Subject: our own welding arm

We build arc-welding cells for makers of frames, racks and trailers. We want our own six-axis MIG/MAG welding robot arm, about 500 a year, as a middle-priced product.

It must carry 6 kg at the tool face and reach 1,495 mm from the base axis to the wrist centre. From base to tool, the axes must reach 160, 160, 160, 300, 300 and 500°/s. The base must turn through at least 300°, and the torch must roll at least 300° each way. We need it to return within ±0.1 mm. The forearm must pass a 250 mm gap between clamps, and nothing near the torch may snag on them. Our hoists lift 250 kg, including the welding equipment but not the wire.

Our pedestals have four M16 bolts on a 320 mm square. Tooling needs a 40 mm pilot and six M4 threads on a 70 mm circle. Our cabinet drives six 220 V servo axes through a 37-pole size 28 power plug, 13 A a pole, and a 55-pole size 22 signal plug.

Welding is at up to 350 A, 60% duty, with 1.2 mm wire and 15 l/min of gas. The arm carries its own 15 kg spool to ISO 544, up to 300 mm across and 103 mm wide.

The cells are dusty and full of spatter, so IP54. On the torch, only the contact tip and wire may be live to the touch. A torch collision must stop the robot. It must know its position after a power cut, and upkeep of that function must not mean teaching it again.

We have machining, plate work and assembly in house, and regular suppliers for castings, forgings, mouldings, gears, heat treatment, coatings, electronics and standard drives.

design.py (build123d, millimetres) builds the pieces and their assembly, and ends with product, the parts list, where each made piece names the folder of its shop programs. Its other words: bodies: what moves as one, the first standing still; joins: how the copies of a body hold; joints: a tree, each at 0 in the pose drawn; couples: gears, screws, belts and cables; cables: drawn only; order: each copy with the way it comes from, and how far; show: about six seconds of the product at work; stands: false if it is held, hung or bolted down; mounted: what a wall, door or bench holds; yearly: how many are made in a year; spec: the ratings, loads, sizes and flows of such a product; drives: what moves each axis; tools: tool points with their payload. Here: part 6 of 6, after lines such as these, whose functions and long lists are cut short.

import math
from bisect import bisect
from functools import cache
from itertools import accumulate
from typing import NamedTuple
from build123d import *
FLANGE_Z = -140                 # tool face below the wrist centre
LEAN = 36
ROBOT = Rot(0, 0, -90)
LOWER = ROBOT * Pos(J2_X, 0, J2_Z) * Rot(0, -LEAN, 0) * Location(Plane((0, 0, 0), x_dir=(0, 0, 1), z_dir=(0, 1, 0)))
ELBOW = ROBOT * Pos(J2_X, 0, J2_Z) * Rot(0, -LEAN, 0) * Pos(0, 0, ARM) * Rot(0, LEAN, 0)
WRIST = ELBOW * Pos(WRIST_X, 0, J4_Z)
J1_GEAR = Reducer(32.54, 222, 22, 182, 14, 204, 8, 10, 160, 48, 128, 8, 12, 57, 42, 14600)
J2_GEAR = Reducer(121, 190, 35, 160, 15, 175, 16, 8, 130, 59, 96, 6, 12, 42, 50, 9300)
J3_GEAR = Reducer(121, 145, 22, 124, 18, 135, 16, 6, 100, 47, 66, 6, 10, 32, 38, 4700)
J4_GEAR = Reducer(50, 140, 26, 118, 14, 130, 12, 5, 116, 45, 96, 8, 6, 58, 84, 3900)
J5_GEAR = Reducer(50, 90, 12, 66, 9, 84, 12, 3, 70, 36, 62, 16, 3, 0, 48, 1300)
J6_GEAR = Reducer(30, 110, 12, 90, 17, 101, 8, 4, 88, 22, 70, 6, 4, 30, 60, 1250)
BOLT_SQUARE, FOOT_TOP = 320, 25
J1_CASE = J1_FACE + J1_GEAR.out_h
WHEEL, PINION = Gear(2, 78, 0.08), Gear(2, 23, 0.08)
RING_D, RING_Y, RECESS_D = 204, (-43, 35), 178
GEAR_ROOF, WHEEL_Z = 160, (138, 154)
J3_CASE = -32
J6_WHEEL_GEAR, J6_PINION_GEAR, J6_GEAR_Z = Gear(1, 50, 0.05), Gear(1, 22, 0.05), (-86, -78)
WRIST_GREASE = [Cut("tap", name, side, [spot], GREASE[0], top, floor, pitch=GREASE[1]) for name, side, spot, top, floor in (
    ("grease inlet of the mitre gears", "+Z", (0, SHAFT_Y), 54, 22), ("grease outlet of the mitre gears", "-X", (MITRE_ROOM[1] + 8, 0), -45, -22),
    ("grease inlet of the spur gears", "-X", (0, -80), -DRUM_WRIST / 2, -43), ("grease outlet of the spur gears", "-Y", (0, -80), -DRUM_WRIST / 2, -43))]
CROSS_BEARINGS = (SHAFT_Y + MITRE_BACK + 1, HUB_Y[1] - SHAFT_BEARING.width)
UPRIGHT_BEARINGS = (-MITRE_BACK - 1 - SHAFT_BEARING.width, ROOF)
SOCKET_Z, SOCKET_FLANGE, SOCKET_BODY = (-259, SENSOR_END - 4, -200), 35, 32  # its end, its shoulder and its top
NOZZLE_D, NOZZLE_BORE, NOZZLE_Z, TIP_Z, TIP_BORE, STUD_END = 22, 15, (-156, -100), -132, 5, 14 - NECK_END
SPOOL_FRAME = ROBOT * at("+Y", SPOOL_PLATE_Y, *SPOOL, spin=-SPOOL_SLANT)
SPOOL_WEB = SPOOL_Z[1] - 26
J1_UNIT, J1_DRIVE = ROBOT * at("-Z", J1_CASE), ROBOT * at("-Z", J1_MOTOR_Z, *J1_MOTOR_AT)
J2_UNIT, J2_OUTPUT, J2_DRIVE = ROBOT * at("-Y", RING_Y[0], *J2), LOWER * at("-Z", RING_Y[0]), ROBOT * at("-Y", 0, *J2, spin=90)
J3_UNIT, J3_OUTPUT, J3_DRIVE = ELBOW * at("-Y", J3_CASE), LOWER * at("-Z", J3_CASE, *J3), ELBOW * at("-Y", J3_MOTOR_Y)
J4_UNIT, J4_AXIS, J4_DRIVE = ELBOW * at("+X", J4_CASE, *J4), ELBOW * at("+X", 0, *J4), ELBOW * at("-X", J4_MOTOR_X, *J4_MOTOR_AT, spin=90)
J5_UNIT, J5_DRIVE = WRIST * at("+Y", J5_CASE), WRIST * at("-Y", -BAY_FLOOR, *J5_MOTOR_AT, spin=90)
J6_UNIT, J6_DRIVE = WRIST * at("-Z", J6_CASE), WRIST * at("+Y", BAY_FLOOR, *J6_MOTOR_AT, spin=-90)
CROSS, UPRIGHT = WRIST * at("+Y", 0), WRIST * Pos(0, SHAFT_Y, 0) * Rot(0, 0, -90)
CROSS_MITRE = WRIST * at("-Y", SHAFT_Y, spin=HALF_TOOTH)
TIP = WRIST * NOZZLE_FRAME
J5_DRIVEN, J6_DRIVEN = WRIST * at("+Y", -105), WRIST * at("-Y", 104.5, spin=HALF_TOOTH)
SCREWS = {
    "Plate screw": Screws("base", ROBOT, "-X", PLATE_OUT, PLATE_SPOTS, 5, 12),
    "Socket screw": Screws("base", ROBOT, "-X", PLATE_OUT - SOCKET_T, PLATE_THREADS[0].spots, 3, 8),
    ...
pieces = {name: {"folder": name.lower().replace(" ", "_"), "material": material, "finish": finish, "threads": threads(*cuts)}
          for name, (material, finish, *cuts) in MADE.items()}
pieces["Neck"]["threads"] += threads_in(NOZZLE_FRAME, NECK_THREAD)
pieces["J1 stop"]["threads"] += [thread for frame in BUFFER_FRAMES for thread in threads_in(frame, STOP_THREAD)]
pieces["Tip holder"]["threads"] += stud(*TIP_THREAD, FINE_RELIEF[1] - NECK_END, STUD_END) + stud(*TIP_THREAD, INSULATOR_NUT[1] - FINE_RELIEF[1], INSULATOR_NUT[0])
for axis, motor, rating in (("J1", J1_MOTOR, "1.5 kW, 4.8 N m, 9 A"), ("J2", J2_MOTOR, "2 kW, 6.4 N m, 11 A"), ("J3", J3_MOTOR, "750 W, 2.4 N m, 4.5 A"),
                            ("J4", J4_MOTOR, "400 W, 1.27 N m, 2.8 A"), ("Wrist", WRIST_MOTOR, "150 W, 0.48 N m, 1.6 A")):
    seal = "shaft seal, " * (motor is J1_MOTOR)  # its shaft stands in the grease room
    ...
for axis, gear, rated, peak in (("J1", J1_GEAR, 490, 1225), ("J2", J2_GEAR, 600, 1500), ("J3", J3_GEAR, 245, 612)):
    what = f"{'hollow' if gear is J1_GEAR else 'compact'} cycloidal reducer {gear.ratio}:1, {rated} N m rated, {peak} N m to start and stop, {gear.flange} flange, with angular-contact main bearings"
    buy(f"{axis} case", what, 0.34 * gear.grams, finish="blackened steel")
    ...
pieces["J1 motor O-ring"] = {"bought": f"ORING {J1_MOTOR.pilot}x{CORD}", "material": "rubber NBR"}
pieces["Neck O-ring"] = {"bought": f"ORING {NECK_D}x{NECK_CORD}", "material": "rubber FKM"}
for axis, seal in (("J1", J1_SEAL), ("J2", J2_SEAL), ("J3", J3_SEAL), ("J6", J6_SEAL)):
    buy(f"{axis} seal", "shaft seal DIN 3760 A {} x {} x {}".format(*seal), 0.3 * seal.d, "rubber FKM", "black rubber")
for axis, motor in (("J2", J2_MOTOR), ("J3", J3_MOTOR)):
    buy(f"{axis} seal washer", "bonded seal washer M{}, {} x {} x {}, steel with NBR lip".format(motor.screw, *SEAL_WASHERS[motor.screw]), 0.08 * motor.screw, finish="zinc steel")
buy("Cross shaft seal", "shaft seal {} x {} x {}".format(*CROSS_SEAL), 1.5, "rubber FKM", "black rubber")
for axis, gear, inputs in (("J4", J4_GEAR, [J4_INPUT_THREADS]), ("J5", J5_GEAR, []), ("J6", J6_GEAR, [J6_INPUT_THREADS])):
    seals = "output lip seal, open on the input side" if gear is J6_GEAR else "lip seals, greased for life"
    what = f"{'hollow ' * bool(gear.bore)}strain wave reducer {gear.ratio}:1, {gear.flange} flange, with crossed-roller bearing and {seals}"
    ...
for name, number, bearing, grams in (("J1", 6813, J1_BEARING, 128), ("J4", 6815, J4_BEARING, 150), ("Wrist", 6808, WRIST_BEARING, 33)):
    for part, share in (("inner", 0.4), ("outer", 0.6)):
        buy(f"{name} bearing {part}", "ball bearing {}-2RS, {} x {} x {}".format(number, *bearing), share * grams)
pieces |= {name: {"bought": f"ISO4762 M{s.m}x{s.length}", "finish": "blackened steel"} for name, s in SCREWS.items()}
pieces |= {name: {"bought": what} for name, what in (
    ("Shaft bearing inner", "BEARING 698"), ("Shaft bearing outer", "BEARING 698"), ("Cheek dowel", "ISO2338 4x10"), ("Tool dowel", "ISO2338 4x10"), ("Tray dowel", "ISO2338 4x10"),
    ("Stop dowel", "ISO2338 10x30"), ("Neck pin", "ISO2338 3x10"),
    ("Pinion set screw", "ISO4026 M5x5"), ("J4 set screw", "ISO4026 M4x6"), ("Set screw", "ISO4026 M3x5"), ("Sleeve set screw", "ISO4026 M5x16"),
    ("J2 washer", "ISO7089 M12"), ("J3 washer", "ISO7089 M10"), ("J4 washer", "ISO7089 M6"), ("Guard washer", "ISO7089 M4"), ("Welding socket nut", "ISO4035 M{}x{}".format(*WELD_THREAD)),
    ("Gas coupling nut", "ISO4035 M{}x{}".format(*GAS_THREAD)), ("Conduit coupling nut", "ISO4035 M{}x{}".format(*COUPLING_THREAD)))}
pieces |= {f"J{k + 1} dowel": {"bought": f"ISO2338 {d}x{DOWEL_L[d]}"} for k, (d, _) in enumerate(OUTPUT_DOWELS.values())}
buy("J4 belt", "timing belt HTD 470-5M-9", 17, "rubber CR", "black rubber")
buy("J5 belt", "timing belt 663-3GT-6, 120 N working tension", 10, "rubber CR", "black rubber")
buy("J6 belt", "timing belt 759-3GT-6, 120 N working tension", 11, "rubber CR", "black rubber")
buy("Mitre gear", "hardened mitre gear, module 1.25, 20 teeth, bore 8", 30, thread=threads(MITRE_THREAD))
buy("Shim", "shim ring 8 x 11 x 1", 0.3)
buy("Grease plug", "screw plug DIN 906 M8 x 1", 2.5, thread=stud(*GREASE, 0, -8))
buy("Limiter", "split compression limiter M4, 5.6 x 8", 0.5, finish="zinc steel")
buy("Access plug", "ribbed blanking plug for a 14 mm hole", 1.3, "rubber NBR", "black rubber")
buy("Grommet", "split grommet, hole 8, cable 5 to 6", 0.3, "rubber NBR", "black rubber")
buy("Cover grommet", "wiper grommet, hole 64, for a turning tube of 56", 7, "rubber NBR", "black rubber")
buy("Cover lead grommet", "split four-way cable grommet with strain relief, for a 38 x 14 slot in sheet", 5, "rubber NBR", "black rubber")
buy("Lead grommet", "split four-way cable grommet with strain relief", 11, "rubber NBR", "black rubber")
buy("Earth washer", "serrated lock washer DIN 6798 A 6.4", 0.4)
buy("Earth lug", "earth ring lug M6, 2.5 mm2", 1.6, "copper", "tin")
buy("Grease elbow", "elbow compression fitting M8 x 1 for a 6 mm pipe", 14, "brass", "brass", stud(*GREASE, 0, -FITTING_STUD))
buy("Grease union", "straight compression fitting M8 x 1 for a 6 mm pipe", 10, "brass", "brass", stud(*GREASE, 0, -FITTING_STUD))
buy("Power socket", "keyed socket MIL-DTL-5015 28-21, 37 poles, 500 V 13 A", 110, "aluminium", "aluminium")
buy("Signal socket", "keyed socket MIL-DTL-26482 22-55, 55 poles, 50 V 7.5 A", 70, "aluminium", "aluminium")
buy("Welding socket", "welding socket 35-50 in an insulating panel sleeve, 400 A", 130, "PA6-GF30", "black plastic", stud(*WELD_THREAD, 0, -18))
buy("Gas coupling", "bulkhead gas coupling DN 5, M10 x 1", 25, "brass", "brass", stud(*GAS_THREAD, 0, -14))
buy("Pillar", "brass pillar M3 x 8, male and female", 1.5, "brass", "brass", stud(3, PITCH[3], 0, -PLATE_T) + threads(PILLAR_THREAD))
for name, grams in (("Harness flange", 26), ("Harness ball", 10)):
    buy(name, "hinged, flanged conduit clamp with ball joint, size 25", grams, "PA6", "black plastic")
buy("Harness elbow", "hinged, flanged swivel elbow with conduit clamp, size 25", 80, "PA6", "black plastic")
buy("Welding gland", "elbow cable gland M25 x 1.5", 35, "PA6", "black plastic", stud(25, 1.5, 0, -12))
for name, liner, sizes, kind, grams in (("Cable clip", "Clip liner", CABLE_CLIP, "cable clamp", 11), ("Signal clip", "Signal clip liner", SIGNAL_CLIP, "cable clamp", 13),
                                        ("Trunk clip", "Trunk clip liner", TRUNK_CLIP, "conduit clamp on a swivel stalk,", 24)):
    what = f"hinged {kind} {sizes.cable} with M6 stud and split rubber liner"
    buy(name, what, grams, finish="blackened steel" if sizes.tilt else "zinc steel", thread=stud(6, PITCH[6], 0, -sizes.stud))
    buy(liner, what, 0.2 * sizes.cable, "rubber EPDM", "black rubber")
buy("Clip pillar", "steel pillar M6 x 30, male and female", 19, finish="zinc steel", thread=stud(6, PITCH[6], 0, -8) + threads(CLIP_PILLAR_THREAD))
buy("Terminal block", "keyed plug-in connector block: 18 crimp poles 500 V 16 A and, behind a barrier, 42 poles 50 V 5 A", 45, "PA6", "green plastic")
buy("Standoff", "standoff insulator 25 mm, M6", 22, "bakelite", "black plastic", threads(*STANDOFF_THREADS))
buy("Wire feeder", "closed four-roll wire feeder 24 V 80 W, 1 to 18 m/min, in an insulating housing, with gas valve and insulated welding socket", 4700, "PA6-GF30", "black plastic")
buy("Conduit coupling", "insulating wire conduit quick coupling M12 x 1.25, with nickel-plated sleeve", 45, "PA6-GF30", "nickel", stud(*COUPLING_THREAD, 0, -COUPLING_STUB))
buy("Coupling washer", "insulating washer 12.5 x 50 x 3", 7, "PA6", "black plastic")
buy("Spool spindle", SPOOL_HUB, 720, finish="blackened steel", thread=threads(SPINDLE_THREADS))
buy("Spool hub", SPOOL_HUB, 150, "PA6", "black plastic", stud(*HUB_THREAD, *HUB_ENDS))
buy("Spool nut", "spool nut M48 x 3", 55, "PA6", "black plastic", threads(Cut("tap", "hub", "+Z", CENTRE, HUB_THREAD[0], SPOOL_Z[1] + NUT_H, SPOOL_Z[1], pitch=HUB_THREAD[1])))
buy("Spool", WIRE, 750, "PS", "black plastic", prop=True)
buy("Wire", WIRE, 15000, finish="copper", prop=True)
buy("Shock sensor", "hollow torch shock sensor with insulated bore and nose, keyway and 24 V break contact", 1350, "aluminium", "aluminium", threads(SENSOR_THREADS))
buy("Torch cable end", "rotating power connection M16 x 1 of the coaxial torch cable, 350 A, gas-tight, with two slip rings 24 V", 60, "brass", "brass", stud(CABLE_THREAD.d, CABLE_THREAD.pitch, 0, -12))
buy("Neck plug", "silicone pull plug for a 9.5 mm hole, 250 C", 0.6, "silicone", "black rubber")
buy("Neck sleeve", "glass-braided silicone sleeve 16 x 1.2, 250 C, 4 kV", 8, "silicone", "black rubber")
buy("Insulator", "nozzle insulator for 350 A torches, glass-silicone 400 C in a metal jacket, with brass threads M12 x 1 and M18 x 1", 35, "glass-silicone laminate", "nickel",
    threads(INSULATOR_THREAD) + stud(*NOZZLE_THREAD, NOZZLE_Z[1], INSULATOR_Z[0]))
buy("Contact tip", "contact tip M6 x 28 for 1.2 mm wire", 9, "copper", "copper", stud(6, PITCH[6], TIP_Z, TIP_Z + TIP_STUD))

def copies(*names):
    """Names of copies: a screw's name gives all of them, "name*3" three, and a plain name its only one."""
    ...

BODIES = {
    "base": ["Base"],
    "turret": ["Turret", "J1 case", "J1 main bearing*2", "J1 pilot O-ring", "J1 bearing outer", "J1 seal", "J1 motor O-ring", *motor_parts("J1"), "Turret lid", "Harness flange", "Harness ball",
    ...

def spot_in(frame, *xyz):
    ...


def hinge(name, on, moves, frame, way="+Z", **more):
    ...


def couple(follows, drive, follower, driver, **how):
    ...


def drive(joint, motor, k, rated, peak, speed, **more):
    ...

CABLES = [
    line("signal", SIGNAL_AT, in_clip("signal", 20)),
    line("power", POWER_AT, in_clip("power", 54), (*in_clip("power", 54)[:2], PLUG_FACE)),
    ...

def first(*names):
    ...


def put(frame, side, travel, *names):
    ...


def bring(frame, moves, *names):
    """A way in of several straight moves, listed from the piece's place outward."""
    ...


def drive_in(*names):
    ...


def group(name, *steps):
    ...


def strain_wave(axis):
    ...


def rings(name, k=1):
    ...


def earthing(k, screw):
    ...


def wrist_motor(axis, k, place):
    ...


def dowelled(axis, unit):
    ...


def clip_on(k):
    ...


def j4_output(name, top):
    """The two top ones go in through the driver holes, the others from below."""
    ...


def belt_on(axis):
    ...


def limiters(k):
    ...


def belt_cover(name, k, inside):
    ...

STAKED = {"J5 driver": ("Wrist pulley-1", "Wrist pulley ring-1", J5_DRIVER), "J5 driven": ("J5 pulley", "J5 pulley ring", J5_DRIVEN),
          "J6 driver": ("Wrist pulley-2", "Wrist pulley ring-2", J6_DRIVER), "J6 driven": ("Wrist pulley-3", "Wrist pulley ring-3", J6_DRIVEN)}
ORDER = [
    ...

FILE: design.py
    group("elbow", first("Elbow"), put(ELBOW, "+Y", 45, "J3 seal"), put(ELBOW, "+Y", 35, "Grease plug-6"), put(ELBOW, "-Y", 25, "@J3 reducer"), *drive_in("J3 case screw"),
          put(ELBOW, "+Y", 120, "@J3 motor"), *drive_in("J3 motor screw"), *earthing(2, "Elbow earth screw"), put(ELBOW, "+X", 190, "@J4 reducer"), *drive_in("J4 reducer screw"),
          put(ELBOW, "-X", 60, *rings("J4")), put(ELBOW, "-X", 50, "J4 retainer"), *drive_in("Retainer screw"),
          put(ELBOW, "-X", 45, "J4 spacer"), put(ELBOW, "-X", 40, "J4 pulley"), *drive_in("J4 pulley screw"), put(ELBOW, "-X", 200, "@J4 motor"), *drive_in("J4 plate screw"),
          belt_on("J4"), put(ELBOW, "+Y", 10, "@junction box"), *drive_in("Junction box screw")),
    *(group(name, first(pulley), put(place, "+Z", 5, flange)) for name, (pulley, flange, place) in STAKED.items()),
    wrist_motor("J5", 1, J5_DRIVE),
    wrist_motor("J6", 2, J6_DRIVE),
    group("pinion cartridge", first("Sleeve"), put(WRIST, "+Z", 10, *rings("Shaft", 3)), put(WRIST, "-Z", 10, *rings("Shaft", 4)), put(WRIST, "-Z", 70, "Pinion shaft"),
          put(WRIST, "+Z", 15, "Shim-2"), put(WRIST, "+Z", 15, "Mitre gear-2"), put(UPRIGHT, "+X", 10, "Set screw-6")),
    group("cross shaft", first("Cross shaft"), put(WRIST, "-Y", 40, *rings("Shaft", 2))),
    group("input hub", first("J6 input hub"), put(WRIST, "+Y", 45, "@cross shaft"), put(WRIST, "-Y", 20, *rings("Shaft", 1)),
          put(WRIST, "+Y", 25, "Cross shaft seal"), put(WRIST, "-Y", 15, "Shim-1"), put(WRIST, "-Y", 15, "Mitre gear-1"), put(CROSS_MITRE, "+X", 10, "Set screw-5"),
          put(WRIST, "+Y", 20, "@J6 driven"), put(J6_DRIVEN, "+X", 10, "Set screw-3"), put(J6_DRIVEN, "+Y", 10, "Set screw-9")),
    group("J5 reducer", first(*strain_wave("J5")), dowelled("J5", J5_UNIT), put(WRIST, "-Y", 20, "@J5 driven"), put(J5_DRIVEN, "+X", 10, "Set screw-4"), put(J5_DRIVEN, "+Y", 10, "Set screw-10")),
    group("J6 reducer", first(*strain_wave("J6")), dowelled("J6", J6_UNIT), put(WRIST, "+Z", 10, "J6 wheel"), *drive_in("J6 wheel screw")),
    group("cheek", first("Wrist cheek"), put(WRIST, "-Z", 10, "Cheek dowel*2")),
    group("wrist housing", first("Wrist housing"), put(WRIST, "+Y", 10, *rings("Wrist")), put(WRIST, "+Z", 190, "Seal tube"), put(WRIST, "+Z", 190, "Cable bush"),
          *(put(WRIST, port.side, 12, f"Grease plug-{k + 7}") for k, port in enumerate(WRIST_GREASE))),
    group("forearm", first("Forearm"), put(WRIST, "-X", 20, "Guide tube"), put(WRIST, "-Y", 60, "@J5 reducer"), *drive_in("J5 reducer screw")),
    group("torch guide", first("Torch guide"), put(WRIST, "-X", 90, "Guide comb-1"), put(WRIST, "+X", 90, "Guide comb-2")),
    belt_cover("Right cover", 1, "+Y"),
    belt_cover("Left cover", 2, "-Y"),
    group("flange", first("Flange"), put(WRIST, "+Z", 12, "J6 seal"), put(WRIST, "-Z", 10, "Tool dowel")),
    group("neck holder", first("Neck socket"), put(WRIST, "+X", 12, "Neck pin"), put(WRIST, "-Z", 40, "Neck O-ring"), put(WRIST, "+Z", 20, "Torch cable end"), put(WRIST, "-Z", 35, "Neck holder")),
    group("torch", first("Neck"), first("Neck sleeve") | {"along": "Neck-1"}, put(WRIST, "+Z", 70, "Collar"), *drive_in("Neck screw"),
          put(TIP, "-Z", 20, "Tip holder"), put(TIP, "-Z", 10, "Contact tip"), put(TIP, "-Z", 100, "Insulator"), put(TIP, "-Z", 110, "Nozzle")),
    group("feeder", first("Feeder tray"), put(ELBOW, "+Z", 30, "Standoff*4"), *drive_in("Standoff screw"), put(ELBOW, "+Z", 10, "Wire feeder"), *drive_in("Feeder screw")),
    group("spool plate", first("Spool plate"), put(SPOOL_FRAME, "+X", 20, "Conduit coupling"), put(SPOOL_FRAME, "-X", 15, "Coupling washer"), put(SPOOL_FRAME, "-X", 10, "Conduit coupling nut"),
          put(SPOOL_FRAME, "+Z", 100, "Guard disc"), put(SPOOL_FRAME, "+Z", 10, "Guard band"), put(SPOOL_FRAME, "+Z", 5, "Guard washer*3"), *drive_in("Guard screw"),
          put(SPOOL_FRAME, "+Z", 120, "Spool spindle", "Spool hub"), *drive_in("Spindle screw")),
    group("spool stand", first("Spool post"), put(ROBOT, "+Y", 10, "Spacer*2"), *drive_in("Spacer screw"), put(ROBOT, "+Y", 10, "@spool plate"), *drive_in("Spool plate screw")),
    first("Base"), *(bring(ROBOT, [(-50, 0, 0), (0, 0, 30), (-90, 0, 0)], f"Harness comb-{k}") for k in (2, 1)),
    put(ROBOT, "-Z", 55, "Grease elbow"), put(ROBOT, "+Y", 10, "Grease union"), put(ROBOT, "-Y", 12, "Grease plug-2"),
    put(ROBOT, "+Z", 105, "@J1 tube"), put(ROBOT, "+Z", 60, "Stop dowel*2"), put(ROBOT, "+Z", 45, "@J1 stop"), *drive_in("Buffer screw"), *earthing(3, "Base earth screw"),
    put(ROBOT, "+Z", 145, "@turret"), *drive_in("J1 carrier screw"), put(ROBOT, "-X", 30, "@connectors"), *drive_in("Plate screw"),
    clip_on(4), clip_on(5), bring(ROBOT, [(0, 0, 30), (-14, 0, 0), (0, 0, 110)], "Signal clip", "Signal clip liner"),
    put(ROBOT, "-Z", 10, "Belly plate"), *drive_in("Belly plate screw"),
    put(ROBOT, "-X", 35, "@battery"), *drive_in("Battery cover screw"),
    put(ROBOT, "+Z", 20, "@turret lid"), *drive_in("Lid screw"), put(ROBOT, "+Z", 10, "Harness flange", "Harness ball"), *drive_in("Harness flange screw"),
    put(ROBOT, "-Y", 15, "Welding gland"), clip_on(1), put(ROBOT, "-Y", 25, "@J2 reducer"), *drive_in("J2 case screw"),
    put(ROBOT, "+Y", 45, "Grease plug-3"), put(ROBOT, "+Y", 130, "@J2 motor"), *drive_in("J2 motor screw"),
    put(ROBOT, "-Y", 15, "Lower arm"), put(ROBOT, "-Y", 50, "J2 washer*6"), *drive_in("J2 carrier screw"),
    put(ROBOT, "+Y", 15, "@elbow"), put(ROBOT, "-Y", 60, "J3 washer*6"), *drive_in("J3 carrier screw"),
    put(ROBOT, "-Y", 60, "Grease plug-4", "Grease plug-5"), clip_on(2), clip_on(3), *earthing(4, "Arm earth screw"),
    *(put(ROBOT, "-Y", 50, f"Trunk clip-{k}", f"Trunk clip liner-{k}") for k in (1, 2)),
    put(WRIST, "+X", 245, "@forearm"), *(j4_output(name, top) for name in ("J4 washer", "J4 output screw") for top in (True, False)),
    put(WRIST, "+X", 10, "Access plug*3"), put(WRIST, "-Z", 90, "Lead grommet"),
    bring(WRIST, [(0, 10, 0), (130, 0, 0)], "@cheek"), *drive_in("J5 output screw"),
    put(WRIST, "-Z", 130, "@wrist housing"), *drive_in("Foot screw"), put(WRIST, "-Z", 115, "@pinion cartridge"), put(WRIST, "+X", 40, "Sleeve set screw"),
    put(WRIST, "-Z", 65, "@J6 reducer"), *drive_in("J6 reducer screw"), put(WRIST, "+Y", 50, "@input hub"), *drive_in("Hub screw"),
    put(WRIST, "-Y", 150, "@J5 motor"), *drive_in("J5 plate screw"), put(WRIST, "+Y", 150, "@J6 motor"), *drive_in("J6 plate screw"),
    belt_on("J5"), belt_on("J6"),
    put(WRIST, "-Y", 20, "@right cover"), *drive_in("Right cover screw"), put(WRIST, "+Y", 20, "@left cover"), *drive_in("Left cover screw"),
    put(ELBOW, "-X", 15, "Elbow cover"), *drive_in("Elbow cover screw"), put(ELBOW, "-X", 15, "Cover grommet", "Cover lead grommet"), put(WRIST, "-X", 300, "@torch guide"),
    put(ELBOW, "-Y", 10, "Harness elbow"), *drive_in("Harness elbow screw"),
    put(WRIST, "-Z", 15, "@flange"), *drive_in("J6 output screw"), put(WRIST, "-Z", 10, "Shock sensor"), *drive_in("Sensor screw"),
    put(WRIST, "-Z", 65, "@neck holder"), *drive_in("Holder screw"), put(WRIST, "-Z", 45, "@torch"), put(WRIST, "-X", 40, "Pinch screw"), put(WRIST, "-X", 15, "Neck plug"),
    put(ELBOW, "+Z", 10, "Tray dowel*2"), bring(ELBOW, [(0, 0, 6), (-30, 0, 0)], "@feeder"), bring(ELBOW, [(0, 0, 45), (0, 140, 0)], "Tray screw"),
    put(ROBOT, "+Y", 10, "@spool stand"), *drive_in("Post screw"),
    put(ROBOT, "+Y", 120, "Spool", "Wire"), put(ROBOT, "+Y", 30, "Spool nut"),
]

JOB = [(-37, 52, -19, 25, -34, -229, 1.3, False), (-24, 40, -5, 26, -40, -218, 0.7, True), (-8, 34, 1, 24, -46, -202, 0.7, True),
       (33, 23, 8, -7, -40, -142, 0.7, False), (37, 49, -17, -9, -25, -49, 0.5, True), (22, 56, -26, 4, -21, 20, 0.5, True),
       (14, 33, 0, 12, -35, 98, 0.5, True), (33, 23, 8, -7, -40, 218, 0.5, True), (0, 0, 0, 0, 0, 0, 1.1, False)]

product = {
    "name": "Six-axis hollow-wrist welding robot, 6 kg, 1.5 m",
    "yearly": 500,

    "pieces": pieces,
    "bodies": {body: copies(*names, *(name for name, s in SCREWS.items() if s.body == body)) for body, names in BODIES.items()},
    "joins": [[*copies(a, b), how] for how, pairs in {
        "press": [("J1 seal", "Turret"), ("J2 seal", "Turret"), ("J3 seal", "Elbow"), ("J6 seal", "Flange"), ("Cross shaft seal", "J6 input hub"),
                  *((f"J1 liner-{k}", "J1 tube") for k in (1, 2)), *((f"Stop dowel-{k}", "Base") for k in (1, 2)),
                  ("Seal tube", "Wrist housing"), ("Cable bush", "Seal tube"), ("Neck plug", "Neck holder"), *((f"Tray dowel-{k}", "Elbow") for k in (1, 2)),
                  ("J1 bearing inner", "J1 wheel"), ("J4 bearing inner", "J4 shaft"), ("Wrist bearing outer", "Wrist housing"),
                  *((f"J{k} dowel", f"J{k} carrier") for k in (1, 2, 3)), ("Neck pin", "Neck socket"), ("Neck sleeve", "Neck"),
                  *((f"Shaft bearing outer-{k}", "J6 input hub" if k < 3 else "Sleeve") for k in range(1, 5)),
                  *((f"Shaft bearing inner-{k}", "Cross shaft" if k < 3 else "Pinion shaft") for k in range(1, 5)),
                  *((f"Cheek dowel-{k}", "Wrist cheek") for k in (1, 2)), ("Tool dowel", "Flange"), *((f"Access plug-{k}", "Forearm") for k in (1, 2, 3)),
                  *((limiter, cover) for k, cover in ((1, "Right cover"), (2, "Left cover")) for limiter in limiters(k)),
                  *((f"Harness comb-{k}", "Base") for k in (1, 2)), *((f"Guide comb-{k}", "Guide tube") for k in (1, 2)), ("Lead grommet", "Forearm")],
        "stake": [(pulley, flange) for pulley, flange, _ in STAKED.values()],
        "clamp": [("Collar", "Neck sleeve"), ("Neck socket", "Neck")],
        # Retaining compound holds and seals the two tubes, and holds the dowels of J4 to J6 and the two bearing rings that go in blind; contact cement holds the guide combs; the guard is solvent-cemented.
        "glue": [("J1 tube", "Base"), ("Guide tube", "Forearm"), ("J1 bearing outer", "Turret"), ("Wrist bearing inner", "J6 input hub"),
                 *((f"J{k} dowel", f"J{k} flexspline") for k in (4, 5, 6)), *((f"Guide comb-{k}", "Torch guide") for k in (1, 2)), ("Guard band", "Guard disc")]}.items() for a, b in pairs],
    # Each range is the axis's own. The controller also keeps the torch off base and turret
    "joints": [
        hinge("J1", "base", "turret", ROBOT * Pos(0, 0, J1_CASE), range=[-165, 165]),
        hinge("J2", "turret", "lower arm", LOWER * Pos(0, 0, RING_Y[0]), range=[LEAN - 80, LEAN + 135]),
        hinge("J3", "lower arm", "elbow", ELBOW * Pos(0, J3_CASE, 0), "+Y", range=[-LEAN - 155, 81 - LEAN]),
        hinge("J4", "elbow", "forearm", J4_UNIT, range=[-180, 180]),
        hinge("J5", "forearm", "wrist", WRIST, "+Y", range=[-90 - 130, 130 - 90]),
        hinge("J6", "wrist", "torch", J6_UNIT, range=[-360, 360]),
        hinge("j1 gear", "turret", "j1 gear", ROBOT * Pos(0, 0, GEAR_ROOF)),
        hinge("j1 rotor", "turret", "j1 rotor", J1_DRIVE, "-Z"),
        hinge("j2 rotor", "turret", "j2 rotor", J2_DRIVE, "-Z"),
        hinge("j3 rotor", "elbow", "j3 rotor", J3_DRIVE, "-Z"),
        hinge("j4 input", "elbow", "j4 input", J4_UNIT),
        hinge("j4 rotor", "elbow", "j4 rotor", J4_DRIVE, "-Z"),
        hinge("j5 input", "forearm", "j5 input", J5_UNIT),
        hinge("j5 rotor", "forearm", "j5 rotor", J5_DRIVE, "-Z"),
        hinge("j6 input", "wrist", "j6 input", J6_UNIT),
        hinge("pinion shaft", "wrist", "pinion shaft", UPRIGHT * Pos(0, 0, UPRIGHT_BEARINGS[0]), "-Z"),
        # The cross shaft's bearings sit in the forearm's hub, on the J5 axis: the J6 motor turns with J5 too, to keep the torch still
        hinge("cross shaft", "wrist", "cross shaft", CROSS * Pos(0, 0, CROSS_BEARINGS[0])),
        hinge("j6 rotor", "forearm", "j6 rotor", J6_DRIVE),
        hinge("spool", "turret", "spool", SPOOL_FRAME * Pos(0, 0, SPOOL_WEB), holds_by=copies("Spool hub", "Spool spindle"))],
    "couples": [
        couple("j1 gear", "J1", "J1 sun gear", "J1 carrier", ratio=J1_GEAR.ratio, unit=True),
        couple("j1 rotor", "j1 gear", "J1 pinion", "J1 wheel", ratio=-WHEEL.teeth / PINION.teeth),
        couple("j2 rotor", "J2", "J2 input gear", "J2 carrier", ratio=J2_GEAR.ratio, unit=True),
        couple("j3 rotor", "J3", "J3 input gear", "J3 carrier", ratio=-J3_GEAR.ratio, unit=True),
        couple("j4 input", "J4", "J4 wave generator", "J4 flexspline", ratio=-J4_GEAR.ratio, unit=True),
        couple("j4 rotor", "j4 input", "J4 motor pulley", "J4 pulley", belt="J4 belt-1"),
        couple("j5 input", "J5", "J5 wave generator", "J5 flexspline", ratio=-J5_GEAR.ratio, unit=True),
        couple("j5 rotor", "j5 input", "Wrist pulley-1", "J5 pulley", belt="J5 belt-1"),
        couple("j6 input", "J6", "J6 wave generator", "J6 flexspline", ratio=-J6_GEAR.ratio, unit=True),
        couple("pinion shaft", "j6 input", "Pinion shaft", "J6 wheel", ratio=-J6_WHEEL_GEAR.teeth / J6_PINION_GEAR.teeth),
        couple("cross shaft", "pinion shaft", "Mitre gear-1", "Mitre gear-2", ratio=-1),
        couple("j6 rotor", "cross shaft", "Wrist pulley-2", "Wrist pulley-3", belt="J6 belt-1")],
    "drives": [drive("J1", "J1", 1, 420, 1200, 160), drive("J2", "J2", 1, 600, 1500, 160), drive("J3", "J3", 1, 240, 610, 160),
               drive("J4", "J4", 1, 88, 250, 300), drive("J5", "Wrist", 1, 19, 56, 300), drive("J6", "Wrist", 2, 12, 36, 500, **{"with": "J5"})],
    "tools": [{"on": "Flange-1", "at": spot_in(WRIST, 0, 0, FLANGE_Z), "payload_kg": 6}],
    # The controller and the welding source stand in cabinets of their own; their cables end at the base's sockets.
    # Three lines pass J1's lined tube, each with about a metre of free length (175 degrees a metre at most): the power loom, the signal loom and the welding cable.
    # The trunk (a corrugated conduit) runs from a plug under the turret's lid to a second one in the junction box; its flange, clamps and elbow open, so it is changed whole.
    # 220 V three-phase from six servo amplifiers, each with its own fuse and overload trip, by the power socket (13 A a pole; 33 poles with the earth) and the power loom:
    #   J1 9 A (26 A peak) and J2 11 A (28 A peak) on three poles a phase and 8 mm leads (2.5 mm2 ETFE); J3 4.5 A (11.4 A peak), J4 2.8 A (8 A), J5 and J6 1.6 A (4.8 A)
    #   on one pole a phase, by the trunk and its plugs' 16 A poles, then on 5 mm leads (0.75 mm2 ETFE).
    #   Connector plate, base, turret, lower arm and elbow each have an earth screw; the forearm is earthed by the earth cores of its motors.
    # 24 V, 4 A from the controller's brake board, by the signal socket and loom, and on in the motors' leads: six spring-applied brakes, 0.3 to 0.9 A each.
    # 5 V, 1 A and a serial pair from each amplifier, by the signal socket and loom: six absolute encoders. 3.6 V from the battery board keeps their turn counts.
    # 24 V, 4 A from the welding source, by the signal socket and loom, the trunk and the feeder lead: feeder motor and gas valve.
    # 24 V, 20 mA stop loop, by the signal loom, the trunk, the feeder lead and the torch cable: the shock sensor's break contact lies in series with the two-channel
    #   stop buttons of cabinet and pendant, whose safety relays cut the amplifiers and drop the brakes.
    # 12 to 36 V, 350 A at 60% duty from the welding source, by the 50 mm2 cable: feeder, torch cable, its rotating end, neck socket, neck, tip holder, contact tip; back by the work clamp.
    #   The feeder's drive and the wire are at welding voltage; the feeder's housing and standoffs, spool and conduit coupling insulate them from the arm. Sensor nose, neck holder, neck sleeve and insulator keep the torch's outside dead.
    # Shielding gas, 15 l/min: base coupling, a hose in the signal loom and the trunk, the feeder's valve, torch cable, neck, the tip holder's ports, nozzle.
    "cables": CABLES,
    "order": ORDER,
    "show": [{"move": {f"J{k + 1}": angle for k, angle in enumerate(angles)}, "seconds": seconds, "steady": welding} for *angles, seconds, welding in JOB],
    "stands": False,
    "mounted": ["Base-1"],
    # Connector plate, turret lid, elbow cover, J4 motor plate, junction box, J6 reducer and flange lie on machined faces with a film of flange sealant, which isn't drawn
    "spec": {"grams": 182900, "ip": 54, "mates": [["Base-1", f"holes {BOLT_SQUARE}"], ["Flange-1", f"PCD {J6_GEAR.out_pcd}"]],
             "flows": [{"of": "shielding gas", "bar": 0.1, "in": spot_in(WRIST, 0, 0, SOCKET_Z[2] - 2), "out": spot_in(TIP, 5, 0, NOZZLE_Z[0] + 2), "bore": 2}]},
}
